# Fruit picking mobile manipulator

**What and who for**
- A wheeled vehicle with a robot arm and a gripping hand. It drives along greenhouse rows, finds ripe fruit and picks it.
- The buyer is an integrator, who sets each machine up for one grower and may later fit other hands.
- Growers lack pickers at harvest, and bruised fruit can't be sold.

**Volume and cost**
- 50 a year. A mid-priced machine: cost counts, but so does uptime in the season.

**Picking**
- Fruit 20 to 60 mm across, up to 110 g.
- It hangs 0.9 to 1.2 m above the floor, 450 mm out from the vehicle's side. One side is picked per pass.
- Payload 5 kg at the tool flange, hand included. No tipping with it at full reach on a level floor.

**Driving**
- At most 650 mm wide when driving straight, 1200 mm long and 130 kg.
- 1 m/s, and ramps of 10°.
- Turns round within a 4 m path.
- 100 mm ground clearance. All wheels stay on the ground with one on an 80 mm hump.
- 4 hours of picking per charge, from the site's 48 V chargers.

**Site and safety**
- Humid air up to 45 °C, drips, dust and leaves.
- A latching stop button to IEC 60947-5-5, which a flat palm can press and a passing branch doesn't trip.
- When power is cut, the vehicle stays put and the arm doesn't sink.

**Must fit**
- The integrator's hands: six M4 on a 49 mm circle.
- Their depth camera: 90 × 25 × 25 mm, two M3 holes 45 mm apart in its back, USB 3.

**Maker**
- A small robot builder with its own assembly hall, and regular suppliers for machining, sheet metal, welding, castings, mouldings, printing, finishing and electronics.

The designer's answer:

**What the row asks of the arm**

The fruit hangs up to 1.2 m high and 450 mm outside the vehicle. With a deck 283 mm to each side and the shoulder 766 mm above the floor, an arm in the middle would have to span √(733² + 434²) = 852 mm to the fingertips. If I set it 205 mm off centre, the span falls to 684 mm. So the arm stands at the front right corner, and the vehicle comes back the other way for the other side. The links are 256, 210 and 144 mm long. With a 225 mm hand they reach 835 mm.

Six axes would reach the fruit too. The seventh, a roll in the upper arm, lets the elbow move round a stem while the hand stays still.

**Torque, joint by joint**

The worst case is a level arm with 5 kg at the flange.
- Shoulder: 5 × 9.81 × 0.61 = 30 N m. I allow 20 for the arm itself, so 50 against 60 rated.
- Elbow and arm roll: 5 × 9.81 × 0.354 = 17 N m, plus 9 for the forearm, against 30.
- Wrist: 5 × 9.81 × 0.144 = 7 N m, plus about 1 for the wrist itself, against 10. The 2 N m left over let the load's centre lie 2 / (5 × 9.81) = 0.041 m, about 40 mm, beyond the flange.
- The base carries gravity only on a slope and shares the shoulder's size. The forearm roll and the flange share the wrist's.

Three cartridge sizes therefore serve seven joints. Each has a frameless motor and a 100:1 strain wave gear. In the large size 0.8 N m × 100 gives 80 N m, or 60 after a quarter is lost. Two planetary stages would cost less, but would lengthen a cartridge that already reaches 75 mm behind its running gap. One crossed roller bearing per joint takes all tipping, with both its rings clamped.

**Holding the arm when power goes**

In the four larger joints a spring pushes a pin into a star on the rotor. The star slips between bronze faces, so a stop at speed doesn't break the gear. In the large size it slips at 2 × 0.2 × 150 N × 9.55 mm = 0.57 N m, which is 57 N m at the joint before gear friction and above the 50 to be held. The medium size, at 80 N, gives 31 against 26. The wrist joints have no brake, which keeps them short and light. That is a real shortfall, and the check returns to it.

**A hand that doesn't bruise**

Hard jaws would need force control for every fruit. Three hollow silicone fingers limit the force by themselves: 0.07 N m over 33 mm is about 2 N each. They are too weak to pull fruit off, so the flange twists it. One pump closes them at 1 bar and opens them by vacuum. They slide in slots to suit the fruit. The camera sits beside the hand on a slotted bracket.

**Steering in a narrow row**

Skid steering has the fewest parts. But at 110 kg, payload included, and a 590 mm wheelbase the tyres resist with 0.7 × 1079 × 0.295 = 223 N m, or 96 N m of wheel torque on each side, where two wheels give 50 rated. Steered wheels would need swing room in the body and jointed drive shafts.

I bend the vehicle in the middle instead. At 25° each axle runs on a radius of 295 / tan 12.5° = 1.33 m. Both bodies end in a V, so that they clear each other. A 1500 N actuator has a lever of 62 mm at full lock, which gives 93 N m. If both tyres of one half drag, they need about 0.7 × 540 × 0.232 = 88 N m at an even load. The front axle, with the arm over it, carries more, so the vehicle has to steer while it rolls.

The rear half also rolls freely by 13° on the hitch. That lifts one wheel 464 × sin 13° = 104 mm above its partner with all four on the ground. The price is that the rear half doesn't steady the arm against tipping sideways.

**Axles and frame**

Four hub motors would need four drivers and four brakes. Two axles, each with a bought differential gear unit, need two of each, and give 25 N m per wheel. Tyres 400 mm across leave 200 − 88 = 112 mm under the gear case.

Each half has two rails of 30 × 30 × 3 mm S235 tube with an 8 mm hitch plate. If the front axle loses its load, about 60 kg hangs 0.4 m from the kingpin, which is 235 N m. Over ears 62 mm apart that is 3.8 kN, and the 20 mm pin bends at about 75 MPa.

**Making fifty a year**

- The six links and the foot are sand cast in A356, with cores for their hollows. Milling can't hollow the curved necks, and seven different dies wouldn't pay. Casting asks for walls of 3.5 mm or more and machined seats.
- Cartridge parts are turned and drilled in jigs. Their spigots centre one another.
- The tubs are 2 mm S235, laser cut, folded and welded, with 0.1 mm seam gaps. They need no tooling.
- Hitch plates, ears and hangers are laser cut from 8 mm plate. Shims take up welding error at the axles.
- The fingers are pressed in a mould.
- Motors, gears, bearings, axle gear units, actuator, battery, computer and safety parts are bought.

**Power and cables**

Leaves would catch on outside cables, so power, data and the camera line pass through 8 mm bores in the joints. Two short leads and three air tubes at the hand, and the arm's supply on the deck, still lie outside, where leaves can reach them. They need sleeves and clips, which the model lacks. The arm's 24 V draw is held to 8.5 A, which is 7 A/mm² in its 1.2 mm² cores. Three cables hang in loops beside the hitch. The 48 V, 20 Ah battery lies in the rear, opposite the arm. Two stop buttons, at the nose and the tail, work two contactors in series through a safety relay. Each sits in a 50 mm well and stands 6 mm proud.

**Assembly and service**

The frames are welded and joined at the kingpin. Tubs, actuator, axles and wheels follow, then panel parts, electrics and decks. The arm is built aside from four modules and stands on four M6 screws. Eight screws hold each lid, and four nuts hold the battery. The arm's leads part under the black caps, so a module can be changed.

**Check against the brief**

- Fruit size, weight and bruising: to be tested, and so is whether the twist frees the fruit. Three fingers at 2 N and a friction of 0.4 hold 2.4 N, against 1.1 N of fruit.
- Picking band: met, 684 mm of 835 at the far corner, with the hand tilted up there.
- 5 kg payload: met with its centre at the flange, where the wrist bears 8 of its 10 N m. At 40 mm beyond, nothing is left for an error in the wrist's own weight, so that has to be weighed first. A hand centred 100 mm out may weigh only 3.7 kg, fruit included.
- Tipping: to be tested. The load puts 5 × 9.81 × 0.583 = 29 N m outward and the arm up to 18 more, against 45 × 9.81 × 0.232 = 102 N m from the front half's estimated 45 kg without the arm.
- Width: met, 566 mm. Length: met, 1076 mm with the key in.
- Mass: to be tested, estimated at 105 kg.
- Speed: met, 1.26 m/s at 60 rpm.
- Ramp: met. It takes 110 × 9.81 × sin 10° = 187 N, and one axle alone gives 250 N.
- Turning: met, about 3.3 m over the outer corners.
- Clearance: met, 112 mm, which leaves 12 for the tyres to sag. Hump: met, 104 mm.
- 4 hours: to be tested. 960 Wh allows 240 W on average.
- Heat and wet: to be tested. Lids have gaskets, floors have drains, and joints have seals. The arm's supply has open screw terminals on the deck, which need a cover that isn't drawn yet.
- Stop button: met for the palm, at the nose and the tail, as the head stands out 6 mm and latches after 5. Its maker's proof of IEC 60947-5-5 is still to be got. Whether a branch can trip one is to be tested, as 6 mm of each head stands out. Someone behind the vehicle in a row can't get to the nose, so the tail has a second button in the same stop chain, at the price of a third cable across the hitch.
- Staying put: to be tested on the ramp, with a spring brake in each axle.
- Arm doesn't sink: missed at the wrist. Friction there holds about 3 N m, so a heavy hand droops, and this one may too when held level. The wrist and the forearm roll each need a brake that slips only above their rated 10 N m, which makes their cartridges longer. A smaller pin drive has to be worked out for them, as the larger joints' solenoid reaches 31.5 mm from the axis and these cartridges end at 26.3 mm, and so has the room for the added length in the links. The shoulder and the elbow can each drop 90° / 100 = 0.9°, together 15 mm at the flange of a level arm, before their pins meet an arm of the star. Whether that is allowed is a question for the buyer.
- USB 3 through the arm's row of plugs: to be tested.
- Camera mount: met, two M3 45 mm apart. 48 V charging: open. The buyer must say whether the site's chargers suit the socket, its 10 A fuse and a lithium iron phosphate battery.
- Flange: met, six M4 on a 49 mm circle in a flat face. The two locating pins are fixed in this hand's bracket and slide into the flange. Fixed in the flange, they would stand 9 mm out of it, and other hands would need holes for them.
- Price: not costed.
- Uptime: not shown. The lives of gears, hitch bushes and fingers have to be worked out.

Two gear matters remain. The arm roll and the elbow peak at 60 N m, 5% above their gears' limit for repeated peaks, so that peak is for moments only, and their drivers have to cap every start and stop at 57. The slim gear rims are made to order, and their maker must confirm the ratings.

The model that follows doesn't yet have the brakes that the wrist and the forearm roll need, nor the cover, sleeves and clips for the outside wiring, and can't be released until it does. The new brakes are then to be tried on a level arm with 5 kg centred 40 mm beyond the flange: once with the hand straight out, and once with it bent level to the side, as only that loads the forearm roll. Each stop button is to be tried alone.

design.py (build123d, millimetres) builds the pieces and their assembly, and ends with product, the parts list, where each made piece names the folder of its shop programs. Its other words: bodies: what moves as one, the first standing still; joins: how the copies of a body hold; joints: a tree, each at 0 in the pose drawn; stops: copies that meet at the end of a range; loops: pins that close a linkage; couples: gears, screws, belts and cables; rolls: how it runs on the floor; cables: drawn only; order: each copy with the way it comes from, and how far; show: about six seconds of the product at work; along: threaded on before the wire is fixed; yearly: how many are made in a year; spec: the ratings, loads, sizes and flows of such a product; drives: what moves each axis; tools: tool points with their payload; unit: two parts of one bought reducer or screw. Part 1 of 5:

FILE: design.py
"""Fruit picking mobile manipulator: a seven-axis arm with a soft gripper on an articulated four-wheel-drive carrier."""

import math
from collections import defaultdict
from dataclasses import dataclass
from functools import cache

from build123d import *


# ================================================================ sizes
ON, UNDER = (Align.CENTER, Align.CENTER, Align.MIN), (Align.CENTER, Align.CENTER, Align.MAX)
FLIP = Rot(180, 0, 0)
PITCH = {2: 0.4, 2.5: 0.45, 3: 0.5, 4: 0.7, 5: 0.8, 6: 1, 8: 1.25, 10: 1.5, 12: 1.75, 16: 2}  # ISO 261, coarse
CLEAR = {2: 2.4, 2.5: 2.9, 3: 3.4, 4: 4.5, 5: 5.5, 6: 6.6, 8: 9, 10: 11, 12: 13.5}  # ISO 273, medium
CLOSE = {2: 2.2, 3: 3.2}  # ISO 273, fine
HEAD = {2: 3.8, 2.5: 4.5, 3: 5.5, 4: 7, 5: 8.5, 6: 10, 8: 13}  # ISO 4762
KEY_AF = {2: 1.5, 2.5: 2, 3: 2.5, 4: 3, 5: 4, 6: 5, 8: 6}
HEXAGON = {8: (13, 5.3), 10: (16, 6.4), 12: (18, 7.5), 16: (24, 10)}  # ISO 4017: across flats, height
CLINCH = {4: (7.9, 2, 5.4), 6: (11, 4, 8.7)}  # self-clinching nuts: body, height, shank
DOWEL_LEAD = {2: 0.35, 2.5: 0.4, 3: 0.5, 4: 0.63}  # ISO 8734
SCREW_NORMS = {"cap": "ISO4762", "sunk": "ISO10642", "button": "ISO7380", "hexagon": "ISO4017"}
SINK = 2.24  # head of an ISO 10642 screw, in diameters
LEAD = 0.3  # lead-in chamfer of small bores and spigots
RUN_OUT = 1.55  # pitches: the least thread past a screw's tip, and the least drilled hole under a tap
SLIP, BOND, TIGHT, RACE = 0.03, 0.05, 0.02, 0.01  # a spigot's play, a glue line, a press fit, a bearing journal over size

# ---------------------------------------------------------------- arm: axes and pose
SHOULDER_HEIGHT, UPPER_ARM, FOREARM, HAND = 240.5, 256, 210, 144
POSE = {1: 7.5, 2: -44.5, 3: 1.5, 4: -18.5, 5: 5.5, 6: 65, 7: 24}  # degrees from the upright arm
LIMIT = {1: 178, 2: 130, 3: 178, 4: 135, 5: 178, 6: 128, 7: 360}
SPEED = {1: 180, 2: 180, 3: 225, 4: 225, 5: 225, 6: 225, 7: 225}
GAP_AT = {1: 143, 2: 19.5, 3: 158.5, 4: 18, 5: 132, 6: 15.5, 7: 115.5}  # each running gap along its axis, from the axis before (1: from the arm plate)
ARM_X, ARM_Y = -400, 205

# ---------------------------------------------------------------- arm: joint cartridges
GAP, RING_DEPTH, RING_STRETCH = 0.5, 0.5, 1  # running gap; the black rings lie half sunk over the radial screws
RATIO, SCREWS = 100, 6  # strain wave reduction; screws in each circle
MOTOR_WALL, BELL_PLATE, BELL_FLOOR, PILOT_LENGTH, PCB = 3, 2.5, 1.2, 2.5, 1.6
# The output bearing is up to 0.075 under its width, so both of its rings are clamped: the outer one by a ring on eight screws, the inner one by a ring nut.
CLAMP_THICK, CLAMP_NIP, CLAMP_SCREWS, CLAMP_TURN, BACK_SHOULDER = 2.5, 0.1, 8, 22.5, 2.2
NUT_THICK, NUT_WALL, NUT_PITCH, NUT_HOLE, HUB_NOSE = 2.2, 5, 0.5, 2.5, 2.4  # holes for a pin spanner; the hub's thread stands out behind the bearing
# Eight screws of class 12.9, set to 6, 3.3 or 1.4 kN, press the flexspline on a diamond-coated shim: at a friction of 0.4 they carry 216, 100 or 36 N m.
HUB_SCREWS, GRIP_SHIM, CUP_BOSS, CUP_WALL = 8, 0.1, 0.6, 0.5  # the boss stands out before the cup's floor
SPLINE_PILOT, CASE_PLAY = 1.5, 0.4  # length of the circular spline's two pilots; it and the motor pass the link's bore freely
ROTOR_BEARING, BEARING_SHOULDER, BEARING_LIP, BEARING_BOSS = (15, 21, 4), 16.6, 1, (24, 5.5)  # 6702
BORE_RING, RING_PLAY = (18.4, 21.7, 0.5), 0.05  # spiral ring that fixes the front bearing against the gear's thrust of 105 N: bore, groove, thickness
SHAFT_END, SHAFT_BORE, TUBE_D, TUBE_BORE = 13, 11, 10, 8
TUBE_STOP, TUBE_COLLAR, OUTPUT_MAGNET = (8.8, 1), (11.2, 0.2), (TUBE_D, 16, 1.4)  # the flange's lip before the cable tube; the tube's collar, on which its magnet ring seats
SEAL_CORD, SEAL_GROOVE, WAVE_WASHER = 1.5, 1.6, 0.7
TUBE_SEAL = (TUBE_D, 14, 3)  # keeps the gear's grease out of the hollow shaft
WAVE_RING, PRELOAD = (17.8, 20.6, 0.35), 0.6  # wave washer: bore, outside, sheet; how much higher it is than its room
SENSOR_GAP, MAGNET_D, MAGNET_THICK = 1.8, 26, 3.7  # magnet rings before the driver board
# The brake star slips between two bronze faces: 2 x 0.2 x 9.5 mm x 150 or 80 N is 0.57 or 0.3 N m at the rotor, or 80 or 43 N m behind the gear.
STAR_D, STAR_ROOT, STAR_THICK, STAR_ARM, STAR_PLAY = 28, 22, 2, 4, 0.2
CLUTCH_D, CLUTCH_FLATS, CLUTCH_FLANGE, CLUTCH_LENGTH = 16, 14.8, 1, 6.6  # the brake's hub
CLUTCH_WASHER, CLUTCH_SHIM, CLUTCH_RING = 0.8, 0.5, (15.4, 17.7, 0.5)  # the shim is chosen to set the slip torque; spiral ring: groove, outside, thickness
SPRING_ROOM, SPRING_FREE = 1, 1.5  # heights of the brake's wave spring
WASHER_AT = CLUTCH_FLANGE + STAR_THICK
SHIM_AT = WASHER_AT + CLUTCH_WASHER + SPRING_ROOM
CLUTCH_GROOVE = (SHIM_AT + CLUTCH_SHIM - RING_PLAY, SHIM_AT + CLUTCH_SHIM + CLUTCH_RING[2])
PIN_GUIDE, PIN_D, PIN_LENGTH, PIN_HEIGHT, PIN_PLAY, PIN_STROKE = (STAR_D + 1, 35, 5), 3, 6, 2.5, 0.05, 2  # collar on the end bell: bore, outside, height
# The solenoid's 24 ohm coil has 11 mm2 of copper. It gets 24 V for 50 ms: 800 ampere-turns pull the plunger with 1.2 N across the open gap, against a spring of 0.4 to 0.6 N.
# Then 20% PWM holds it with 1 W. The motor first lifts the star off the pin.
SOLENOID_AT, SOLENOID_FROM, SOLENOID_SIZE, SOLENOID_EARS, SOLENOID_EAR = 20, 18, (13.5, 12, 9.5), 18, (4, 1)  # its screws and its front from the axis; width and thickness of an ear
PLUNGER, SOLENOID_NOTCH, NOTCH_CORNER = (4, 7), 13.5, 1.5  # the solenoid lies in a notch of the end bell
BOARD_HOLE, BOARD_NOTCH, LEAD_HOLE = 8, (13, 6), 4  # cable ways
# The 24 V bus enters a driver board by an AMASS XT30 pair, which lies aslant before the notch, and leaves by two soldered cores. CAN has plugs of its own.
XT30_PITCH, XT30_REACH, XT30_RISE = 5, 19.5, 2.6  # between the poles; from the socket's pins to the ends of the plug's cups; their height over the board
BUS_OUT, BUS_PITCH, RELIEF_AT, RELIEF_HOLE = (5.5, 21.5), 4, 15, 2  # the soldered cores' pads, and the holes before them that take the pull
CAN_IN, CAN_OUT, CAN_RISE = (-4.1, -12.4), (-3.3, 13), 1  # the mouths of the two CAN sockets
BOARD_THREAD, SOLENOID_LEAD, DOWEL_PLAY = 7, 2.5, 0.02
HEAD_ROOM = 2  # a step in the floor of a roll joint's seat clears the heads of the board's screws
DOWEL_TURN, STACK_TURN, SOLENOID_TURN, LEAD_TURN = 15, 30, 180, 320  # degrees about the joint's axis


@dataclass(frozen=True)
class JointSize:
    """One frame size of the joint cartridge. Its z = 0 is the running gap, and the output lies toward +z."""

    tag: str
    skin: float  # outside diameter of the links
    band: float  # width of the white band
    ring: float  # width of a black ring
    cap: float  # diameter of the black cap
    bore: float  # seat in the link
    flange: float  # thickness of the output flange
    screw: float  # thread of the radial, clamp and output screws
    length: float  # and their length
    bearing: tuple  # crossed roller bearing: bore, outside, width
    land: float  # outside of the faces that bear on its inner ring
    cup: tuple  # flexspline: outside, height, boss, its thickness, bolt circle
    hub_screw: tuple  # thread, length
    spline: tuple  # circular spline: pilot, width, bolt circle
    bolt: tuple  # stack screws: thread, length
    dowel: tuple  # pins in the circular spline: diameter, length
    pin: tuple  # pins between the flange and the head of a pitch joint: diameter, length
    motor: tuple  # stator outside, stator bore, stack, end winding, rotor bore
    board_circle: float  # the driver board's screws
    inlet: tuple  # its XT30 socket: x and y between the pins, and the way that the mouth faces
    torque: tuple
    spring: float  # sheet of the brake's wave spring; the smallest size has no brake

    # Stations along the axis, from the flange to the board.
    face = property(lambda s: GAP + s.flange)
    out_row = property(lambda s: GAP + s.edge)
    dish = property(lambda s: s.face - s.flange / 2)
    row = property(lambda s: -s.band - s.edge)
    ring_back = property(lambda s: -CLAMP_THICK - s.bearing[2])
    hub_end = property(lambda s: s.ring_back - HUB_NOSE)
    boss = property(lambda s: s.hub_end - GRIP_SHIM)
    cup_floor = property(lambda s: s.boss - s.cup[3])
    cam_front = property(lambda s: s.cup_floor - s.hub_screw[0] - 0.6)
    nose = property(lambda s: s.cam_front - TUBE_SEAL[2] - 0.2)
    split = property(lambda s: s.motor_face + s.spline[1])
    motor_face = property(lambda s: s.boss - s.cup[1])
    spline_back = property(lambda s: s.motor_face - SPLINE_PILOT)
    front_bearing = property(lambda s: s.motor_face - ROTOR_BEARING[2])
    stack = property(lambda s: s.motor_face - MOTOR_WALL - 0.7 - s.motor[3])
    bell = property(lambda s: s.stack - s.motor[2] - s.motor[3] - 1.8)
    rear_bearing = property(lambda s: s.stack - s.motor[2] - 0.6 - ROTOR_BEARING[2])
    back = property(lambda s: s.bell - BELL_PLATE)
    tail = property(lambda s: s.magnets + MAGNET_THICK + CLUTCH_LENGTH * s.brake)
    board = property(lambda s: s.back - s.spacer)
    magnets = property(lambda s: s.board + SENSOR_GAP)
    # Sizes that follow from the others.
    brake = property(lambda s: s.spring > 0)
    spacer = property(lambda s: 10 if s.brake else 6)
    edge = property(lambda s: s.flange / 2)  # from a link's mouth to its radial screws
    rebate = property(lambda s: s.edge + s.ring / 2)  # and to the shoulder behind its black ring
    case = property(lambda s: s.bore - CASE_PLAY)
    pilot = property(lambda s: s.cup[4] - 2 * s.hub_screw[0])
    clamp_circle = property(lambda s: s.bearing[1] + s.screw + 3)
    clamp = property(lambda s: s.clamp_circle + 10)
    depth = property(lambda s: -s.band - s.board + PCB + 0.5)
    head_room = property(lambda s: s.board_circle + 5)
    seal = property(lambda s: s.bearing[1] - 8)
    out_circle = property(lambda s: s.cap - 2 * s.screw - 3)
    well = property(lambda s: s.cap - 4 * s.screw - 6)
    grip = property(lambda s: round(s.length - 1.5 * s.screw, 1))
    lead_circle = property(lambda s: (s.motor[0] + s.motor[1]) / 2)
    clamp_screws = property(lambda s: circle_of(s.clamp_circle, CLAMP_SCREWS, CLAMP_TURN))
    hub_screws = property(lambda s: circle_of(s.cup[4], HUB_SCREWS))
    stack_screws = property(lambda s: circle_of(s.spline[2], SCREWS, STACK_TURN))
    board_screws = property(lambda s: circle_of(s.board_circle, 3))
    nut_holes = property(lambda s: circle_of(s.bearing[0] + NUT_WALL, SCREWS))
    # Dowels help the screws with the torque: two between flange and head, and two between circular spline and bearing housing.
    head_dowels = property(lambda s: circle_of(s.out_circle, 2, DOWEL_TURN))
    pin_depth = property(lambda s: s.pin[1] / 2 + 0.5)
    stack_dowels = property(lambda s: circle_of(s.spline[2], 2, DOWEL_TURN))
    dowel_depth = property(lambda s: s.dowel[1] / 2 + 0.5)


# Short-cup strain wave sets of sizes 25, 20 and 17. Their makers give 47, 28 and 16 N m rated, 75, 34 and 27 on average, 110, 57 and 37 at every start and stop,
# and 184, 95 and 71 for a moment. The circular splines are ordered with slim rims, as is usual for light arms.
LARGE = JointSize(
    "L", skin=83, band=7, ring=7, cap=64, bore=76, flange=8, screw=3, length=8, bearing=(30, 55, 10), land=37, cup=(63, 17, 34, 3, 22.5), hub_screw=(4, 10),
    spline=(65, 7, 70), bolt=(3, 45), dowel=(3, 10), pin=(4, 10), motor=(56, 39, 16, 3.5, 30), board_circle=62, inlet=(20, -17, 210), torque=(0.8, 60, 105), spring=0.5)
MEDIUM = JointSize(
    "M", skin=72, band=7, ring=6, cap=55, bore=65, flange=7, screw=2.5, length=8, bearing=(25, 41, 8), land=29, cup=(50.5, 14, 28, 2.5, 19), hub_screw=(3, 8),
    spline=(53, 6, 58.5), bolt=(3, 40), dowel=(3, 10), pin=(4, 8), motor=(48, 33, 12, 3.5, 24), board_circle=54, inlet=(20, -18.8, 180), torque=(0.42, 30, 60), spring=0.4)
SMALL = JointSize(
    "S", skin=60, band=6.5, ring=5, cap=47, bore=53, flange=6, screw=2, length=6, bearing=(20, 36, 8), land=24, cup=(42.8, 12.5, 23, 2.5, 16), hub_screw=(2, 6),
    spline=(44.8, 6, 48.6), bolt=(2, 35), dowel=(2, 8), pin=(2.5, 6), motor=(38, 25.5, 9, 3, 18), board_circle=44, inlet=(17.5, -9.3, 208), torque=(0.15, 10, 26), spring=0)
SIZE = {1: LARGE, 2: LARGE, 3: MEDIUM, 4: MEDIUM, 5: SMALL, 6: SMALL, 7: SMALL}

# ---------------------------------------------------------------- arm: links
# Rows from the axis of the link's pitch joint: z, y from, y to, half width, fullness (2 is an ellipse), wall, most half width inside.
ROWS = {
    1: [(-97, -41.5, 41.5, 41.5, 2, 6, 40), (-85, -41.5, 41.5, 41.5, 2, 5, 40), (-78, -42, 38.6, 39.3, 2, 4, 40), (-71.5, -43, 29, 35.2, 2, 3.8, 40), (-62, -46, 10, 30, 2, 3.8, 40),
        (-51, -52, -1, 27.5, 2.1, 3.6, 40), (-39, -59, -1, 27, 2.4, 3.6, 40), (-26, -63, 1, 28, 2.6, 4, 21), (-14, -63, 2, 28, 2.6, 6, 20)],
    2: [(0, 9, 39, 41.5, 4, 4.2, 9), (14, 10, 38.8, 40, 4, 4.2, 9), (32, 13, 38.2, 34.5, 3.4, 4, 10), (48, 13, 37.4, 30.5, 2.8, 3.7, 25), (62, 4, 36.8, 30.5, 2.3, 3.7, 32),
        (73, -11, 36.3, 31.6, 2, 3.7, 34), (83, -29, 36, 34.4, 2, 3.9, 36), (94, -36, 36, 36, 2, 5, 36), (151.5, -36, 36, 36, 2, 5, 36)],
    3: [(-97, -36, 36, 36, 2, 6, 40), (-85, -36, 36, 36, 2, 5, 40), (-79, -36.5, 34, 34.5, 2, 4, 40), (-73, -37.5, 24, 30, 2, 3.8, 40), (-63, -42, 7, 25, 2, 3.8, 40),
        (-50, -50, -3, 23, 2.1, 3.6, 40), (-36, -57, -3, 23, 2.4, 3.6, 40), (-23, -60, 0, 24, 2.6, 4, 17), (-12, -60, 1, 24, 2.6, 6, 16)],
    4: [(0, 8, 35.5, 36, 4, 4.2, 7.5), (12, 9, 35.3, 34.8, 4, 4.2, 7.5), (27, 11, 34.6, 31, 3.4, 4, 8.5), (41, 12, 33.5, 27.5, 2.8, 3.7, 22), (52, 4, 32.4, 26.5, 2.3, 3.9, 28),
        (61, -11, 31.3, 27.5, 2.1, 4, 29), (68, -25, 30.5, 29, 2, 4.2, 30), (77, -30, 30, 30, 2, 5, 30), (125.5, -30, 30, 30, 2, 5, 30)],
    5: [(-77.5, -30, 30, 30, 2, 6, 40), (-68, -30, 30, 30, 2, 5, 40), (-62, -30.3, 28, 28.5, 2, 4, 40), (-57, -31, 20, 25.5, 2, 3.7, 40), (-49, -34, 5, 21.5, 2, 3.7, 40),
        (-39, -40, -2, 19.5, 2.1, 3.5, 40), (-29, -45, -2, 19.5, 2.4, 3.5, 40), (-18, -48, 0, 20, 2.6, 4, 13), (-10, -48, 1, 20, 2.6, 6, 12)],
    6: [(0, 6, 34, 30, 3.6, 4.2, 6.5), (10, 7, 33.9, 29.7, 3.6, 4.2, 6.5), (22, 8, 33.4, 28.6, 3.2, 4, 7.5), (33, 8, 32.6, 27.4, 2.7, 4, 20), (41, 1, 31.8, 27, 2.3, 4.2, 28),
        (47, -12, 31.1, 27.5, 2.1, 4.3, 29), (53, -25, 30.5, 29, 2, 4.4, 30), (61, -30, 30, 30, 2, 5, 30), (109, -30, 30, 30, 2, 5, 30)],
}
BARREL_END = {1: (65, 13), 3: (62, 12), 5: (50, 9)}  # closed end from the roll axis, radius of its edge
BLEND = {1: 8, 3: 10, 5: 8}  # radius between neck and barrel
CROWN, END_WALL, SEAT_WALL, SWING = 2, 3.5, 5, 1.5  # of the barrel's end; cast walls; room round the barrel before
CAP_SEAT = {2: 36.5, 4: 33, 6: 31}  # from the roll axis
HORN_END = {2: 26, 4: 22, 6: 16}  # from the pitch axis: the neck's two horns beside the barrel end in a land, not in a feather edge
CAP_THICK, CAP_CROWN, CAP_THREAD, CAP_TURNS = 2, 1.2, 4.5, (90, 210, 330)
ELBOW_CAP_D, ELBOW_CAP_AT = 44, -59.75
ELBOW_OVAL, FOOT_OVAL, OVAL_THICK = (-21, 21, 34), (102, 21, 52), 1  # middle along the barrel, half length, half width
OVAL_RIM = (3, 1.8)  # width and height of the raised rim round each oval
FOOT_D, FOOT_RIM, FOOT_FLARE, FOOT_WALL, FOOT_TAPER = 107, 10, 90, 3.8, 0.9  # diameter, heights of the rim and the flare, wall, draft of the top
FOOT_CIRCLE, FOOT_SLOT, FOOT_LUG = 96, 11, 11  # four M6 in open slots
FOOT_BOX, SOCKET_Z = (54, 40, 68), 26  # connector box: face from the axis, width, height; height of its socket
FOOT_OPENING, FOOT_FLOOR, FOOT_SEAT, COVER_D, COVER_CIRCLE, COVER_SUNK, COVER_THICK = 70, 9, 16, 86, 77, 3.2, 3
CONTROLLER_D, CONTROLLER_CIRCLE, CONTROLLER_LIFT = 66, 56, 6
CONTROLLER_HOLE, DATA_GROMMET = 12, (18, 14)  # they pass the plugs of the two data leads
WRIST_ROOM, WRIST_WALL, TOOL_CIRCLE = 40, 5, 49  # the tool flange has six M4 on a 49 circle
WRIST_SOCKETS, WRIST_SOCKET_Z, WRIST_FLAT = (150, 30), 15, 29  # for gripper and camera; neither plug enters the other's socket
GRIPPER_SOCKET, CAMERA_SOCKET = (10, 0.75, 13, 8), (12, 1, 15, 9)  # thread, pitch, flange, mouth: M8 A to IEC 61076-2-104, and a keyed push-pull pair
WRIST_TOP, TOOL_THREAD = HAND - GAP_AT[7], 9
TOOL_FUSE = (12, 8, 3)
TOOL_DOWEL, TOOL_DOWEL_IN = (4, 16), 7  # two pins, fixed in the tool's bracket, locate it on the flange

# ---------------------------------------------------------------- tool: z from the tool flange, +x toward the camera
BRACKET_THICK, BRACKET_ROOT, BRACKET_TIP, BRACKET_LENGTH, CAMERA_SLOT = 4, 34, 19, 172, (115, 165)
CAMERA, CAMERA_AT, CAMERA_SCREWS = (25, 90, 25), 145, [(0, side * 45 / 2) for side in (-1, 1)]  # two M3, 45 apart and 3.5 deep, in the camera's back
CAMERA_PLATE, CAMERA_PLATE_SCREWS = (22, 56, 5), [(side * 12 / 2, 0) for side in (-1, 1)]  # carries it over the slot
END_PLATE_D, END_PLATE_FLATS, BASE_PLATE, FRONT_PLATE = 90, 68, 8, 6
GRIPPER_SCREWS = (77, 22)  # four M4 beside the wrist hold the whole gripper on the bracket
CASE_SIDE, CASE_WALL, CASE_CORNER, CASE_LENGTH = 66, 3, 7, 110
CASE_FROM = BRACKET_THICK + BASE_PLATE
CASE_TO = CASE_FROM + CASE_LENGTH
PILLAR_D, PILLAR_PITCH, POST_D, POST_LENGTH, POST_CIRCLE, ROD_THREAD = 8, 51, 7, 42, 56, 9
PUMP, PUMP_SCREWS, VALVES, VALVE_SCREWS = (38, 26, 60), (30, 49), (36, 24, 22), 26  # sizes inside
GRIPPER_BOARD, GRIPPER_BOARD_SCREWS, GRIPPER_BOARD_LIFT = (42, 54), (34, 22), 6
LEAD_INLET, LEAD_GROMMET, AIR_HOLE = 37, (8, 5), 12  # the lead's hole along the case; its grommet; the air fitting's hole
STAR_AT = CASE_TO + FRONT_PLATE + POST_LENGTH
STAR_PLATE, STAR_REACH, STAR_WIDTH, STAR_HUB, STAR_SLOT = 4, 48, 30, 68, (17, 41, 10)
FINGER_TURNS, FINGER_AT, FINGER_BEND = (60, 180, 300), 26, 20
HOLDER, TONGUE, COLLAR, COLLAR_SCREWS = (20, 28, 10), (14, 9.7, 3.6), (18, 27, 8), 22
FINGER_LIP, FINGER_NECK, FINGER_FOLD, FINGER_TIP, FINGER_LENGTH = (14, 17, 2.4), (11, 14), (17, 22, 3.6), (4, 14), 41
FOLDS, FOLD_PITCH, LIP_SQUEEZE = 4, 5, 0.4
FOLDS_AT = [COLLAR[2] + 1 + k * FOLD_PITCH for k in range(FOLDS)]
FINGER_DUCT, FINGER_CHAMBER = (8, 11), (12.5, 16.5, 1.2)  # 1 bar on 137 mm2, 7 from the palm, gives 0.09 N m

# ---------------------------------------------------------------- carrier: the front half, nose toward -x; the rear half is turned about the kingpin
SHEET, PLATE, K_FACTOR, FIT_UP = 2, 8, 0.38, 0.1  # body sheet; frame plate; bend radius one thickness; gap of a weld seam
NOSE, WING_FRONT, WING_BACK, BULKHEAD = -515, -474, -116, -35
TUB_HALF, DECK_HALF, BULKHEAD_HALF = 167, 283, 75
SKIRT, CREASE, FLOOR, WING_ROOT, LIP, TOP, CHIN = 275, 342, 350, 448, 491, 512, 19
NOTCH_HALF, DECK, ARM_PLATE, PLATE_BACK, TAIL_PLATE_BACK, LOBE = 98, 3, 10, -400, -410, 58
LID_HALF, LID_FRONT, LID_GAP, LEDGE, STRIP, PLATE_ROUND = 243, -398, 1, 24, (10, 330), 8
EDGE_BREAK = 0.4  # chamfer round the top of decks, lids and plates
LID_TAB = (14, 40)  # stands out over the bulkhead, for a finger to lift the lid by
GASKET_AT, GASKET, GASKET_GROOVE = 5, (5, 2), (6, 1.4)  # its middle from the hatch; width and height of the foam, and of its groove in the lid
DRAIN_D, DRAINS = 6, [(x, side * y) for x, y in ((-495, 150), (-85, 150)) for side in (-1, 1)]
FACET_ANGLE = math.degrees(math.atan2(WING_FRONT - NOSE, DECK_HALF - TUB_HALF))
VEE_ANGLE = math.degrees(math.atan2(BULKHEAD - WING_BACK, DECK_HALF - BULKHEAD_HALF))
WING_ANGLE = math.degrees(math.atan2(DECK_HALF - TUB_HALF, LIP - WING_ROOT))
CHIN_ANGLE = math.degrees(math.atan2(CHIN, CREASE - SKIRT))
PLATE_SCREWS = [(x, side * y) for x, y in ((-460, 145), (-460, 205), (-460, 255), (-422, 55)) for side in (-1, 1)]
DECK_SCREWS = [(x, side * 262) for x in (-330, -150) for side in (-1, 1)]
LID_SCREWS = [(x, side * y) for x, y in ((-388, 110), (-310, 233), (-130, 233), (-50, 60)) for side in (-1, 1)]
# The front panel, (y, z). The tail has a stop button at the same place.
LAMP_AT, AMBER_AT, LAMP_D, LAMP_HOLE = (140, 475), (188, 471), 22, 16.2
STOP_AT, KEY_AT, CHARGE_AT, OUTLET_AT = (75, 481), (16, 475), (-37, 477), (-82, 480)
PANEL_HOLE, PANEL_BARREL, PANEL_BEZEL, PANEL_NUT, SOCKET_SCREWS, SWITCH_DEPTH = 22.3, 22, 29.5, (29, 6), 26, 42  # IEC 60947-5-1 panel hole
# The stop button latches, and is released by a twist (IEC 60947-5-5).
STOP_COLLAR, STOP_STEM, STOP_HEAD, STOP_RISE, STOP_TRAVEL = 11, 18, (30, 19), 39, 5
STOP_BARREL, STOP_COUPLING, STOP_BLOCK, STOP_SCREW, STOP_DEEP = 13, 6, (10, 38), 5.5, 47  # its two contact blocks
WELL_D, WELL_FLARE = 50, 1.5  # wide enough to leave 10 round the head, for the fingers that twist it
WELL_RIM, WELL_DEPTH = WELL_D + 2 * SHEET, STOP_RISE - STOP_TRAVEL - 1  # the head stands out a little, so that a flat palm latches it
KEY_BEZEL, KEY_HEAD, KEY_BARREL = 3, (25, 13), 12
KEY_EYE, KEY_RING = (34, 6), (17, 1.5)  # the hole in the key's bow: from the panel, diameter; the ring: bore, wire
DECK_CONVERTER_AT, DECK_CONVERTER, FINS, TERMINAL_BLOCK = (-190, -92), (70, 70, 34), 11, (22, 66, 13)
INLINE_AT, INLINE_D, INLINE_HALF = (-275, -48), 30, 34
# Wheels and axles; stations are distances from the middle plane.
AXLE_X, AXLE_Z, TRACK_HALF = -295, 200, 232
TYRE_D, TYRE_WIDTH, CARCASS, TREAD, PITCHES, BLOCK_LENGTH = 400, 100, 54, 7, 18, 27  # 4.00-8
TREAD_BLOCKS = ((0, 0, 30), (0, 33, 24), (1, 13, 20), (1, 42, 22))  # row, degrees from the crown, width
RIM_BEAD, RIM_WIDTH, RIM_FLANGE, RIM_SHEET, WHEEL_CIRCLE, WHEEL_PILOT, RIM_BOLT_CIRCLE = 202, 61, 234, 2.5, 90, 50, 160
GEAR_CASE, GEAR_TUBE, AXLE_MOTOR, MOTOR_OFFSET = (176, 30, 90), 70, (100, 125), (-115, -20)  # diameter, from, to
AXLE_FLANGE, AXLE_CIRCLE, AXLE_PILOT, SIDE_GEAR = 100, 78, 50, (40, 60, 99)
AXLE_D, AXLE_BEARING, BEARING_AT, AXLE_SEAL, AXLE_END = 20, (20, 47, 14), 168, (30, 47, 7), 264  # 6204
CLIP_GROOVE, AXLE_TUBE, HUB_FLANGE, HUB_END = (49.5, 1.85), 58, (110, 10), 238  # DIN 472
HOUSING_FLANGE, THREAD_RELIEF = 10, (13, 4)
KEY, KEY_DEPTHS, KEYS_AT = (6, 25), (3.5, 2.8), (80, 214)  # DIN 6885 A
# Frames and hitch
RAIL, RAIL_WALL, RAIL_CORNER, RAIL_Y, RAIL_FRONT, HITCH_X, CROSS_AT, VENT = 30, 3, 4, 126, -450, -92, (-430, -219), 5
GUSSET_Y, GUSSET_FOOT, GUSSET_HOLE, SLEEVE_D, SLEEVE_BEVEL = 32, 35, 40, 13, 2
HANGER_Y, HANGER_HALF, TUB_BOLTS = RAIL_Y - RAIL / 2 - PLATE, 55, [(x, side * RAIL_Y) for x in (-365, -140) for side in (-1, 1)]
AXLE_SHIM, AXLE_SPIGOT = 1, 4  # the shims are chosen from 0.5 to 1.5, to fill what welding has left between the hangers
CASE_HALF = HANGER_Y - AXLE_SHIM
HITCH_Z, HITCH_HALF, KNUCKLE, KNUCKLE_BACK, EAR_R = 235, 45, 50, 50, 28
KINGPIN_BUSH, ROLL_BUSH, ROLL_HOUSING, STOP_FRONT = (20, 23, 21.5, 30, 1.5), (30, 34, 26, 42, 2), (60, 90), 36  # bore, outside, length, flange, its thickness
EAR_PLAY = 1.2  # the ears' faces stay as welded: end play of the knuckle between them, and of the circlip over them
EAR_GAP, EAR_HOLE, LUG_HOLE, ROLL_THREAD, BUSH_PLAY = KNUCKLE + 2 * KINGPIN_BUSH[4] + EAR_PLAY, KINGPIN_BUSH[0], 8.2, 26, 0.02
KINGPIN_TIGHT, KINGPIN_GRIP, KINGPIN_GROOVE = 0.05, EAR_GAP + 2 * PLATE + EAR_PLAY, (19, 1.3)  # DIN 471
ROLL_END = KNUCKLE_BACK + ROLL_HOUSING[1] + 2 * ROLL_BUSH[4] + 0.3
STEER, SWAY, STEER_ARM, ACTUATOR_X, ACTUATOR_EYE, LUG_R = 25, 13, 70, -190, 20, 13
# Electrics in the tubs: name: middle on the floor, size.
FRONT_UNITS = {"Computer": ((-293, 45), (130, 130, 60)), "Axle driver": ((-140, -55), (90, 120, 45)), "Contactor": ((-290, -125), (50, 45, 60)), "Converter": ((-290, -62), (74, 60, 32)),
               "Fuse block": ((-198, -140), (70, 36, 30)), "Second contactor": ((-305, 137), (50, 45, 60)), "Safety relay": ((-205, 137), (80, 45, 60)), "Precharge resistor": ((-140, 17), (50, 16, 16))}
REAR_UNITS = {"Axle driver": ((-135, -32), (90, 120, 45)), "Fuse": ((-135, 70), (50, 24, 24))}
BASE_BOARD_AT, BASE_BOARD, STANDOFF, STANDOFF_D, UNIT_EAR = (-140, 65), (100, 70), 10, {3: 4.2, 4: 7.1}, 8
BATTERY_AT, BATTERY, STRAP_PITCH, STRAP_WIDTH, STRAP_FOOT, STRAP_PAD, PAD_SQUEEZE = (-285, 0), (170, 230, 130), 100, 25, 24, 6, 2
BATTERY_STOP, BATTERY_STOP_Y, BATTERY_PLAY = (16, 20, 30), 99, 0.5  # four angles: foot, width, height
GLANDS = {12: (5, 15, 20, 17), 16: (9, 19, 23, 22), 20: (12, 24, 27, 26)}  # EN 62444, by thread: cable, across flats, height, across the lock nut
GLAND_THREAD, GLAND_NUT = 8, 5
MOTOR_GLAND, ACTUATOR_GLAND = (-395, -24), (-395, -58)
LOOP_X, LOOP_Y, LOOP_Z = -68, {20: 55, 16: 90, 12: 115}, 270  # three cables hang from floor to floor beside the hitch: their glands, and where their bend begins
GROMMET, DECK_HOLE, RIB_X, RIB_WIDTH = (25, 19), 32, -356, 25  # under the arm's foot
ANTENNA_AT, ANTENNA, ANTENNA_STUD, ANTENNA_NUT = (-305, 263), (24, 70), (12, 13), (17, 4)  # on the deck behind the arm's foot


# ================================================================ features and standard parts
def half_section(*corners):
    """A turned outline on the XZ plane, through corners (diameter, z) or (diameter, z, chamfer)."""
    with BuildSketch(Plane.XZ) as sketch:
        Polygon(*[(c[0] / 2, c[1]) for c in corners], align=None)
        for d, z, size in (c for c in corners if len(c) == 3):
            chamfer(sketch.vertices().sort_by_distance((d / 2, z, 0))[0], size)
    return sketch.sketch


def ring_section(bore, outside, z0, z1):
    return half_section((bore, z0), (outside, z0), (outside, z1), (bore, z1))


def circle_of(diameter, count, turn=0):
    """The points of a bolt circle."""
    return [(diameter / 2 * math.cos(a), diameter / 2 * math.sin(a)) for a in (math.radians(turn + k * 360 / count) for k in range(count))]


def on(frame, points, z=0, turn=Pos()):
    return [frame * Pos(x, y, z) * turn for x, y in points]


def radial(diameter, z, turns):
    """Places on a cylinder, each with its z pointing outward."""
    return [Rot(0, 0, a) * Pos(diameter / 2, 0, z) * Rot(0, 90, 0) for a in turns]


def sixths(turn=0):
    return [turn + k * 360 / SCREWS for k in range(SCREWS)]


@cache
def tapped(d, depth, run_out=2.5):
    """What a blind tapped hole takes away below z = 0: the thread, then some pitches of tap drill."""
    core, floor = d - PITCH[d], -depth - run_out * PITCH[d]
    with BuildPart() as hole:
        revolve(half_section((0, 0), (d, 0), (d, -depth), (core, -depth), (core, floor), (0, floor - 0.3 * core)), Axis.Z)
    return hole.part


@cache
def reamed(d, depth):
    """What a blind dowel hole takes away below z = 0."""
    with BuildPart() as hole:
        revolve(half_section((0, 0), (d, 0), (d, -depth), (0, -depth - 0.3 * d)), Axis.Z)
    return hole.part


@cache
def sunk(d, depth, above=0):
    """What a countersunk clearance hole takes away below z = 0; on a curved face the cone runs on above it."""
    with BuildPart() as hole:
        revolve(half_section((0, above), (SINK * d + 2 * above, above), (CLEAR[d], (CLEAR[d] - SINK * d) / 2), (CLEAR[d], -depth), (0, -depth)), Axis.Z)
    return hole.part


@cache
def make_ring(bore, outside, width):
    """A spacer, washer, bearing ring or seal."""
    with BuildPart() as ring:
        revolve(ring_section(bore, outside, 0, width), Axis.Z)
    return ring.part


def raceway(bore, outside, width, play):
    """Where a bearing's rings part."""
    # The row of balls or rollers is drawn as a rib on the inner ring
    land, rib = bore + 0.33 * (outside - bore) + play, 0.3 * (outside - bore)
    return [(land, 0), (land, width / 2 - rib / 2), (land + rib, width / 2), (land, width / 2 + rib / 2), (land, width)]


@cache
def make_inner_ring(bore, outside, width):
    with BuildPart() as ring:
        revolve(half_section((bore, width, LEAD), (bore, 0, LEAD), *raceway(bore, outside, width, 0)), Axis.Z)
    return ring.part


@cache
def make_outer_ring(bore, outside, width):
    with BuildPart() as ring:
        revolve(half_section((outside, width, LEAD), (outside, 0, LEAD), *raceway(bore, outside, width, 0.1)), Axis.Z)
    return ring.part


@cache
def make_socket_screw(kind, d, length):
    """ISO4762 cap, ISO10642 countersunk or ISO7380 button head."""
    head = {
        "cap": [(d, 0), (HEAD[d], 0), (HEAD[d], d, d / 10), (0, d)],
        "sunk": [(d, -0.62 * d), (SINK * d, 0), (0, 0)],
        "button": [(d, 0), (1.9 * d, 0), (1.9 * d, 0.1 * d), (1.5 * d, 0.38 * d), (0.8 * d, 0.55 * d), (0, 0.55 * d)],
    }[kind]
    with BuildPart() as screw:
        revolve(half_section((0, -length), (d, -length, d / 10), *head), Axis.Z)
        with BuildSketch(Plane.XY.offset(head[-1][1])):
            RegularPolygon(KEY_AF[d] * (0.5 if kind == "cap" else 0.4), 6, major_radius=False)
        extrude(amount=-0.4 * d, mode=Mode.SUBTRACT)
    return screw.part


@cache
def make_hex_bolt(d, length):
    with BuildPart() as bolt:
        with BuildSketch():
            RegularPolygon(HEXAGON[d][0] / 2, 6, major_radius=False)
        extrude(amount=HEXAGON[d][1])
        Cylinder(d / 2, length, align=UNDER)
    return bolt.part


@cache
def make_nut(d, across, height, collar=0):
    """A hexagon nut; a lock nut has a collar."""
    with BuildPart() as nut:
        with BuildSketch():
            RegularPolygon(across / 2, 6, major_radius=False)
        extrude(amount=height)
        if collar:
            Cylinder(0.45 * across, height + collar, align=ON)
        Hole(d / 2)
    return nut.part


@cache
def make_dowel(d, length):
    """ISO 8734, m6; the end that goes in first lies on z = 0."""
    with BuildPart() as pin:
        revolve(half_section((0, 0), (d - 2 * DOWEL_LEAD[d] * math.tan(math.radians(15)), 0), (d, DOWEL_LEAD[d]), (d, length), (0, length)), Axis.Z)
        fillet(pin.edges().sort_by(Axis.Z)[-1], 0.08 * d)
    return pin.part


@cache
def make_wave_washer(bore, outside, sheet, free):
    """Three waves, at their free height."""
    wave = (free - sheet) / 2
    rims = [Edge.make_spline([(x, y, wave + wave * math.cos(3 * math.atan2(y, x))) for x, y in circle_of(d, 36)], periodic=True) for d in (bore, outside)]
    with BuildPart() as washer:
        extrude(Face.make_surface_from_curves(*rims), sheet, dir=(0, 0, 1))
    return washer.part


@cache
def make_o_ring(bore, cord):
    with BuildPart() as ring:
        Torus((bore + cord) / 2, cord / 2)
    return ring.part


@cache
def make_block(length, width, height, corner=3, edge=0):
    """A box that stands on z = 0, with round corners, and round edges if it is given their radius."""
    with BuildPart() as block:
        with BuildSketch():
            RectangleRounded(length, width, corner)
        extrude(amount=height)
        if edge:
            fillet(block.edges().filter_by(Plane.XY), edge)
    return block.part


@cache
def make_clinch_nut(d):
    body, height, shank = CLINCH[d]
    with BuildPart() as nut:
        revolve(half_section((d, -0.9), (shank, -0.9), (shank, 0), (body, 0), (body, height), (d, height)), Axis.Z)
    return nut.part


@cache
def make_grommet(hole, bore, panel):
    """The panel lies under z = 0; the small coned lip is pushed through it."""
    lip, barb = 1.24 * hole, hole + 1.6
    with BuildPart() as grommet:
        revolve(half_section((bore, 2), (lip, 2, 0.6), (lip, 0), (hole, 0), (hole, -panel), (barb, -panel), (hole - 0.6, -panel - 2), (bore, -panel - 2)), Axis.Z)
    return grommet.part


@cache
def make_gland(d):
    """A cable gland, closed on its cable; it seats on z = 0."""
    cable, across, height, _ = GLANDS[d]
    with BuildPart() as gland:
        revolve(half_section((0, -GLAND_THREAD), (d, -GLAND_THREAD, 0.5), (d, 0), (across - 1, 0), (across - 1, height, 3), (0, height)), Axis.Z)
        with BuildSketch(Plane.XY, Plane.XY.offset(height / 2)):
            RegularPolygon(across / 2, 6, major_radius=False)
        extrude(amount=GLAND_NUT)
        Hole(cable / 2)
    return gland.part


@cache
def make_bush(bore, outside, length, flange, thick):
    """A flanged plain bush to ISO 3547, for an f7 shaft: over size as it is sold, with the bore that it has once pressed in; the flange seats on z = 0."""
    bore, outside = bore + BUSH_PLAY, outside + 2 * TIGHT
    with BuildPart() as bush:
        revolve(half_section((bore, thick), (flange, thick), (flange, 0), (outside, 0), (outside, thick - length, LEAD), (bore, thick - length)), Axis.Z)
    return bush.part


@cache
def make_circlip(bore, outside, thick):
    with BuildPart() as clip:
        revolve(ring_section(bore, outside, 0, thick), Axis.Z, 320)
    return clip.part


def allowance(angle):
    """The length of blank that a bend takes."""
    return math.radians(abs(angle)) * (1 + K_FACTOR) * SHEET


def setback(angle):
    """From the sharp corner of the blank's underside to where the bend begins."""
    return (2 if angle > 0 else 1) * SHEET * math.tan(math.radians(abs(angle)) / 2)


def deduction(angle):
    return 2 * setback(angle) - allowance(angle)


def folded(blank, bends):
    """Sheet with sketched bends (from, to, angle), the outermost first: what lies left of a line folds up by its angle."""
    part = extrude(blank, SHEET, dir=(0, 0, 1), mode=Mode.PRIVATE)
    for start, end, angle in bends:
        along = Vector(end) - Vector(start)
        left = Vector(0, 0, 1).cross(along).normalized()
        begin = Plane(Vector(end) - left * allowance(angle) / 2, x_dir=-along, z_dir=left)
        hinge = Axis(begin.origin + (0, 0, 2 * SHEET if angle > 0 else -SHEET), along if angle > 0 else -along)
        with BuildPart(mode=Mode.PRIVATE) as bent:
            add(part.split(begin, Keep.BOTTOM))
            with BuildSketch(begin):
                Rectangle(along.length, SHEET, align=Align.MIN)
            revolve(axis=hinge, revolution_arc=abs(angle))
            add(part.split(begin.offset(allowance(angle)), Keep.TOP).translate(-left * allowance(angle)).rotate(hinge, abs(angle)))
        part = bent.part
    return part


# ================================================================ arm: joint cartridge
@cache
def make_bearing_housing(s):
    """Holds the crossed roller bearing against a solid shoulder, and centres the circular spline. Its front is the white band between the black rings."""
    seat, floor, wall, spigot = s.bearing[1], -CLAMP_THICK - CLAMP_NIP, s.ring_back - BACK_SHOULDER, s.bore - SLIP
    with BuildPart() as housing:
        revolve(half_section((s.clamp, 0, LEAD), (s.skin, 0, LEAD), (s.skin, -s.band), (spigot, -s.band), (spigot, s.split, LEAD), (s.spline[0], s.split, LEAD), (s.spline[0], wall),
                             (seat - 5, wall), (seat - 5, s.ring_back), (seat, s.ring_back), (seat, floor, LEAD), (s.clamp, floor)), Axis.Z)
        with Locations((0, 0, floor)), Locations(*s.clamp_screws):
            add(tapped(s.screw, clamp_thread(s)), mode=Mode.SUBTRACT)
        with Locations(*on(Pos(), s.stack_screws, s.split, FLIP)):
            add(tapped(s.bolt[0], stack_thread(s)), mode=Mode.SUBTRACT)
        with Locations(*on(Pos(), s.stack_dowels, s.split, FLIP)):
            add(reamed(s.dowel[0] + BOND, s.dowel_depth), mode=Mode.SUBTRACT)
        with Locations(*radial(s.bore, s.row, sixths())):
            add(tapped(s.screw, radial_thread(s)), mode=Mode.SUBTRACT)
    return housing.part


def stack_thread(s):
    return s.back + s.bolt[1] - s.split + 1


def radial_thread(s):
    return s.length - (s.skin - s.bore) / 2 + RING_DEPTH + 1


def hub_thread(s):
    return s.hub_screw[1] - s.cup[3] - GRIP_SHIM + 1.1


def clamp_thread(s):
    return s.length - CLAMP_THICK - CLAMP_NIP + 0.8


def face_thread(s):
    return s.length - s.grip + RUN_OUT * PITCH[s.screw]


@cache
def make_clamp_ring(s):
    """Presses the bearing's outer ring on its shoulder, and carries the output seal. It is bedded in flange sealant."""
    outside, bore, mouth = s.clamp - BOND, s.seal + GAP, s.seal + 2 * SEAL_CORD - 0.4
    with BuildPart() as ring:
        revolve(half_section((mouth, 0, LEAD), (outside, 0, LEAD), (outside, -CLAMP_THICK), (bore, -CLAMP_THICK), (bore, -SEAL_GROOVE), (mouth, -SEAL_GROOVE)), Axis.Z)
        with Locations(*s.clamp_screws):
            add(sunk(s.screw, CLAMP_THICK), mode=Mode.SUBTRACT)
    return ring.part


@cache
def make_ring_nut(s):
    """On the hub's fine thread, it presses the bearing's inner ring on the flange's shoulder with 10, 7 or 4 kN. Only its land touches."""
    bore, outside, relief, back = s.bearing[0], s.bearing[0] + 2 * NUT_WALL, s.ring_back - LEAD, s.ring_back - NUT_THICK
    with BuildPart() as nut:
        revolve(half_section((bore, s.ring_back), (s.land, s.ring_back), (s.land, relief), (outside, relief), (outside, back), (bore, back)), Axis.Z)
        with Locations(*s.nut_holes):
            Hole(NUT_HOLE / 2)
    return nut.part

@cache
def make_motor_housing(s):
    """Holds the stator, and between a lip and a spiral ring the rotor's fixed bearing. Its pilot in the circular spline is H6/h5, as the gear bears only 0.02 of run-out."""
    pilot, stator, wall = s.spline[0] - RACE, s.motor[0] + BOND, s.motor_face - MOTOR_WALL
    seat, lip, (boss, boss_end) = ROTOR_BEARING[1], s.motor_face + BEARING_LIP, (BEARING_BOSS[0], s.motor_face - BEARING_BOSS[1])
    with BuildPart() as housing:
        revolve(half_section((seat - 2, lip), (boss, lip), (boss, s.motor_face), (pilot, s.motor_face, LEAD), (pilot, s.spline_back), (s.case, s.spline_back, LEAD), (s.case, s.bell, LEAD),
                             (stator, s.bell, LEAD), (stator, s.stack), (s.motor[0] - 2, s.stack), (s.motor[0] - 2, wall), (boss, wall), (boss, boss_end), (seat, boss_end, LEAD),
                             (seat, s.motor_face), (seat - 2, s.motor_face)), Axis.Z)
        revolve(ring_section(0, BORE_RING[1], s.front_bearing - BORE_RING[2] - RING_PLAY, s.front_bearing), Axis.Z, mode=Mode.SUBTRACT)
        with Locations(*s.stack_screws):
            Hole(CLOSE[s.bolt[0]] / 2)
        with Locations(*on(Pos(), s.board_screws, s.bell, FLIP)):
            add(tapped(2, BOARD_THREAD), mode=Mode.SUBTRACT)
    return housing.part


@cache
def make_end_bell(s):
    """Closes the motor, and carries the floating rotor bearing and the brake solenoid. A collar round the brake star guides the pin and takes its load."""
    seat, boss, nose = ROTOR_BEARING[1], BEARING_BOSS[0], s.rear_bearing + ROTOR_BEARING[2]
    spigot, opening, floor = s.motor[0] + BOND - SLIP, CLUTCH_RING[1] + 0.8, s.rear_bearing - WAVE_WASHER
    with BuildPart() as bell:
        revolve(half_section((seat, nose, LEAD), (boss, nose), (boss, s.bell + 1), (spigot, s.bell + 1, LEAD), (spigot, s.bell), (s.case, s.bell),
                             (s.case, s.back, LEAD), (opening, s.back), (opening, floor), (seat, floor)), Axis.Z)
        with Locations(*s.stack_screws):
            Hole(CLOSE[s.bolt[0]] / 2)
        with Locations(*s.board_screws):
            Hole(CLEAR[2] / 2)
        with PolarLocations(s.lead_circle / 2, 1, LEAD_TURN):
            Hole(LEAD_HOLE / 2)
        if s.brake:
            with BuildSketch(Plane.XY.offset(s.back)):
                with PolarLocations(PIN_GUIDE[1] / 2, 1, SOLENOID_TURN):
                    RectangleRounded(s.case / 2, SOLENOID_NOTCH, NOTCH_CORNER, align=(Align.MIN, Align.CENTER))
            extrude(amount=BELL_PLATE + 1, mode=Mode.SUBTRACT)
            revolve(ring_section(*PIN_GUIDE[:2], s.back - PIN_GUIDE[2], s.back), Axis.Z)
            revolve(ring_section(0, PIN_GUIDE[0], s.back, s.bell - BELL_FLOOR), Axis.Z, mode=Mode.SUBTRACT)
            with Locations(*pin_hole(s)):
                Cylinder((PIN_D + PIN_PLAY) / 2, PIN_GUIDE[1] - PIN_GUIDE[0], align=UNDER, mode=Mode.SUBTRACT)
            with Locations(*solenoid_screws()):
                Hole(2 / 2)
    return bell.part


def pin_hole(s):
    return radial(PIN_GUIDE[1], s.back - PIN_HEIGHT, [SOLENOID_TURN])


def solenoid_screws():
    return [tuple((Rot(0, 0, SOLENOID_TURN) * Pos(SOLENOID_AT, y * SOLENOID_EARS / 2)).position)[:2] for y in (-1, 1)]


@cache
def make_output_flange(s):
    """Its rim takes the radial screws of a roll joint, its face the screws and dowels of a pitch joint. All these holes are blind, so that none leads past the seal.
    The hub's end is threaded for the ring nut; the flexspline seats flat on it, and is centred by its pilot."""
    rim, hub, pilot, end, step = s.bore - SLIP, s.bearing[0] - RACE, s.pilot - RACE, s.boss - PILOT_LENGTH, 0.4 - CLAMP_THICK
    dish, lip = s.out_circle - 3 * s.screw - 2, s.dish - TUBE_STOP[1]
    with BuildPart() as flange:
        revolve(half_section((TUBE_STOP[0], s.dish, LEAD), (dish, s.dish), (dish, s.face, LEAD), (rim, s.face, LEAD), (rim, GAP), (s.seal, GAP), (s.seal, step, LEAD),
                             (s.land, step), (s.land, -CLAMP_THICK), (hub, -CLAMP_THICK), (hub, s.hub_end, LEAD), (pilot, s.hub_end), (pilot, end, LEAD), (TUBE_D, end, LEAD),
                             (TUBE_D, lip), (TUBE_STOP[0], lip)), Axis.Z)
        with Locations((0, 0, s.face)), Locations(*s.head_dowels):
            add(reamed(s.pin[0] + BOND, s.pin_depth), mode=Mode.SUBTRACT)
        with Locations((0, 0, s.face)), PolarLocations(s.out_circle / 2, SCREWS):
            add(tapped(s.screw, face_thread(s), RUN_OUT), mode=Mode.SUBTRACT)
        with Locations(*on(Pos(), s.hub_screws, s.hub_end, FLIP)):
            add(tapped(s.hub_screw[0], hub_thread(s)), mode=Mode.SUBTRACT)
        with Locations(*radial(s.bore, s.out_row, sixths(STACK_TURN))):
            add(tapped(s.screw, radial_thread(s)), mode=Mode.SUBTRACT)
    return flange.part


@cache
def make_rotor_shaft(s):
    """From the front: wave generator, bearing, magnet rotor, bearing, brake hub and magnet ring."""
    end, journal, shoulder, rotor = SHAFT_END + TIGHT, ROTOR_BEARING[0] + RACE, BEARING_SHOULDER, s.motor[4] - SLIP
    neck, rear = s.front_bearing + ROTOR_BEARING[2] - 0.2, s.rear_bearing + ROTOR_BEARING[2]
    tip, magnets = s.magnets + 2, s.stack - s.motor[2]
    with BuildPart() as shaft:
        revolve(half_section((SHAFT_BORE, s.nose), (end, s.nose, LEAD), (end, neck), (journal, neck, LEAD), (journal, s.front_bearing), (shoulder, s.front_bearing),
                             (shoulder, s.stack + 1), (s.motor[4] + 2, s.stack + 1), (s.motor[4] + 2, s.stack), (rotor, s.stack), (rotor, magnets, LEAD), (shoulder, magnets),
                             (shoulder, rear), (journal, rear), (journal, s.tail, LEAD), (end, s.tail), (end, tip, LEAD), (SHAFT_BORE, tip, LEAD)), Axis.Z)
    return shaft.part


@cache
def make_cable_tube(s):
    """Turns with the output: it shields the harness from the rotor, and carries the output's magnet ring against a collar.
    It is pressed into the flange from behind, up to the lip; for service a drift pushes it out with its ring, and the motor comes off."""
    front, body, seat, (collar, land) = s.dish - TUBE_STOP[1], TUBE_D + TIGHT, TUBE_D - SLIP, TUBE_COLLAR
    face = s.magnets + OUTPUT_MAGNET[2]
    with BuildPart() as tube:
        revolve(half_section((TUBE_BORE, front, LEAD), (body, front, 0.2), (body, face + land + (collar - body) / 2), (collar, face + land), (collar, face), (seat, face),
                             (seat, s.magnets, LEAD), (TUBE_BORE, s.magnets, LEAD)), Axis.Z)
    return tube.part


@cache
def make_brake_hub():
    """Stands on its flange, which is one friction face. Two flats drive the washer, which is the other."""
    with BuildPart() as hub:
        revolve(half_section((SHAFT_END, 0), (STAR_ROOT, 0), (STAR_ROOT, CLUTCH_FLANGE), (CLUTCH_D, CLUTCH_FLANGE), (CLUTCH_D, CLUTCH_LENGTH, LEAD), (SHAFT_END, CLUTCH_LENGTH, LEAD)), Axis.Z)
        revolve(ring_section(CLUTCH_RING[0], STAR_ROOT, *CLUTCH_GROOVE), Axis.Z, mode=Mode.SUBTRACT)
        with BuildSketch(Plane.XY.offset(WASHER_AT - LEAD)):
            Circle(STAR_ROOT / 2)
            Rectangle(CLUTCH_FLATS, STAR_D, mode=Mode.SUBTRACT)
        extrude(amount=CLUTCH_LENGTH, mode=Mode.SUBTRACT)
    return hub.part


@cache
def make_brake_star():
    with BuildPart() as star:
        with BuildSketch():
            Circle(STAR_ROOT / 2)
            with PolarLocations(STAR_D / 4, 4, 45):
                Rectangle(STAR_D / 2 + 1, STAR_ARM)
            Circle(STAR_D / 2, mode=Mode.INTERSECT)
            Circle((CLUTCH_D + STAR_PLAY) / 2, mode=Mode.SUBTRACT)
        extrude(amount=STAR_THICK)
    return star.part


@cache
def make_brake_washer():
    with BuildSketch() as bore:
        Circle((CLUTCH_D + STAR_PLAY) / 2)
        Rectangle(CLUTCH_FLATS + STAR_PLAY, STAR_D, mode=Mode.INTERSECT)
    with BuildPart() as washer:
        Cylinder(STAR_ROOT / 2, CLUTCH_WASHER, align=ON)
        extrude(bore.sketch, CLUTCH_WASHER, mode=Mode.SUBTRACT)
    return washer.part


def make_brake_spring(s):
    return make_wave_washer(CLUTCH_D + STAR_PLAY, STAR_ROOT, s.spring, SPRING_FREE)


@cache
def make_driver_board(s):
    with BuildPart() as board:
        with BuildSketch():
            Circle(s.bore / 2 - 1)
            with Locations((0, 1 - s.bore / 2)):
                RectangleRounded(BOARD_NOTCH[0], 2 * BOARD_NOTCH[1], 2, mode=Mode.SUBTRACT)
            Circle(BOARD_HOLE / 2, mode=Mode.SUBTRACT)
            with Locations(*s.board_screws):
                Circle(2.2 / 2, mode=Mode.SUBTRACT)
            with Locations((BUS_OUT[0], RELIEF_AT)), GridLocations(BUS_PITCH, 0, 2, 1):
                Circle(RELIEF_HOLE / 2, mode=Mode.SUBTRACT)
        extrude(amount=PCB)
    return board.part


@cache
def make_black_ring(s):
    """A rubber band over the screw heads; its bore is made under the size of its seat, so that it grips."""
    with BuildPart() as ring:
        revolve(ring_section(s.skin - 2 * RING_DEPTH - RING_STRETCH, s.skin + 2 * RING_DEPTH, 0.1 - s.ring / 2, s.ring / 2 - 0.1), Axis.Z)
    return ring.part


# Bought for the cartridge. The strain wave set is drawn round and without its teeth
@cache
def make_circular_spline(s):
    """A spigot centres it in the bearing housing, and a recess centres the motor."""
    bore, pilot, nose, floor = s.cup[0] + 0.4, s.spline[0], s.split + SPLINE_PILOT, s.motor_face + 0.2
    with BuildPart() as spline:
        revolve(half_section((bore, floor), (pilot, floor), (pilot, s.spline_back, LEAD), (s.case, s.spline_back, LEAD), (s.case, s.split, LEAD), (pilot - RACE, s.split),
                             (pilot - RACE, nose, LEAD), (bore, nose)), Axis.Z)
        with Locations(*s.stack_screws):
            Hole(CLOSE[s.bolt[0]] / 2)
        with Locations(*s.stack_dowels):
            Hole((s.dowel[0] + DOWEL_PLAY) / 2)
    return spline.part


@cache
def make_flexspline(s):
    (outside, _, boss, *_), front, mouth = s.cup, s.boss - CUP_BOSS, s.motor_face + 0.4
    inside = outside - 2 * CUP_WALL
    with BuildPart() as cup:
        revolve(half_section((s.pilot, s.boss, LEAD), (boss, s.boss), (boss, front), (outside, front, 0.4), (outside, mouth), (inside, mouth), (inside, front - CUP_WALL),
                             (boss, front - CUP_WALL), (boss, s.cup_floor), (s.pilot, s.cup_floor)), Axis.Z)
        with Locations(*s.hub_screws):
            Hole(CLEAR[s.hub_screw[0]] / 2)
    return cup.part


@cache
def make_grip_shim(s):
    with BuildPart() as shim:
        revolve(ring_section(s.pilot + 0.2, s.bearing[0] - 0.2, s.boss, s.hub_end), Axis.Z)
        with Locations(*s.hub_screws):
            Hole(CLEAR[s.hub_screw[0]] / 2)
    return shim.part


@cache
def make_wave_generator(s):
    """Its hub clamps the inner ring of the fixed bearing, and holds the seal on the cable tube."""
    back, front, rim, hub = s.motor_face + 0.6, s.split - 0.3, s.cup[0] - 1.3, TUBE_SEAL[1] + 4
    relief, floor = back + BEARING_LIP, s.cam_front - TUBE_SEAL[2]
    with BuildPart() as cam:
        revolve(half_section((SHAFT_END, s.motor_face, LEAD), (BEARING_SHOULDER, s.motor_face), (BEARING_SHOULDER, relief), (BEARING_BOSS[0] + 2, relief), (BEARING_BOSS[0] + 2, back),
                             (rim, back), (rim, front), (hub, front), (hub, s.cam_front), (TUBE_SEAL[1], s.cam_front, LEAD), (TUBE_SEAL[1], floor), (SHAFT_END, floor)), Axis.Z)
        revolve(ring_section(hub, rim - 10, front - 1.5, front), Axis.Z, mode=Mode.SUBTRACT)
        revolve(ring_section(rim - 6, rim - 2, back, back + 1), Axis.Z, mode=Mode.SUBTRACT)  # the flexible bearing's race
    return cam.part


def slots_of(s):
    with BuildSketch(Plane.XY.offset(s.stack)) as slots:
        with PolarLocations(s.lead_circle / 2 - 0.4, 12):
            RectangleRounded((s.motor[0] - s.motor[1]) / 2 - 2.6, s.lead_circle / 8, 1)
    return slots.sketch


@cache
def make_stator(s):
    with BuildPart() as stator:
        revolve(ring_section(s.motor[1], s.motor[0], s.stack - s.motor[2], s.stack), Axis.Z)
        extrude(slots_of(s), -s.motor[2], mode=Mode.SUBTRACT)
    return stator.part


@cache
def make_winding(s):
    with BuildPart() as winding:
        extrude(slots_of(s), -s.motor[2])
        for z in (s.stack, s.stack - s.motor[2] - s.motor[3]):
            revolve(ring_section(s.motor[1] + 0.6, s.motor[0] - 3, z, z + s.motor[3]), Axis.Z)
    return winding.part


@cache
def make_magnet_rotor(s):
    with BuildPart() as rotor:
        revolve(ring_section(s.motor[4], s.motor[1] - 1, s.stack - s.motor[2], s.stack), Axis.Z)
    return rotor.part


@cache
def make_rotor_magnet_ring():
    with BuildPart() as ring:
        revolve(half_section((17, 0), (MAGNET_D, 0), (MAGNET_D, MAGNET_THICK), (SHAFT_END, MAGNET_THICK), (SHAFT_END, 2), (17, 2)), Axis.Z)
    return ring.part


@cache
def make_solenoid():
    """Its ears stand on z = 0, on the y axis; its pin points to -x."""
    front = SOLENOID_FROM - SOLENOID_AT
    with BuildPart() as frame:
        with Locations((front + SOLENOID_SIZE[0] / 2, 0, PIN_HEIGHT)):
            Box(*SOLENOID_SIZE)
        with BuildSketch():
            SlotCenterToCenter(SOLENOID_EARS, SOLENOID_EAR[0], rotation=90)
            with GridLocations(1, SOLENOID_EARS, 1, 2):
                Circle(CLOSE[2] / 2, mode=Mode.SUBTRACT)
        extrude(amount=SOLENOID_EAR[1])
        with Locations(Pos(front, 0, PIN_HEIGHT) * Rot(0, 90, 0)):
            Cylinder(PLUNGER[0] / 2 + PIN_PLAY, PIN_GUIDE[0] / 2 + PIN_LENGTH + PLUNGER[1] - SOLENOID_FROM + 0.2, align=ON, mode=Mode.SUBTRACT)
    return frame.part


@cache
def make_brake_pin():
    """The plunger with its hardened tip; drawn pulled in, as it is while the arm has power."""
    with BuildPart() as pin:
        with Locations(Pos(PIN_GUIDE[0] / 2 - SOLENOID_AT, 0, PIN_HEIGHT) * Rot(0, 90, 0)):
            Cylinder(PIN_D / 2, PIN_LENGTH, align=ON)
            with Locations((0, 0, PIN_LENGTH)):
                Cylinder(PLUNGER[0] / 2, PLUNGER[1], align=ON)
    return pin.part
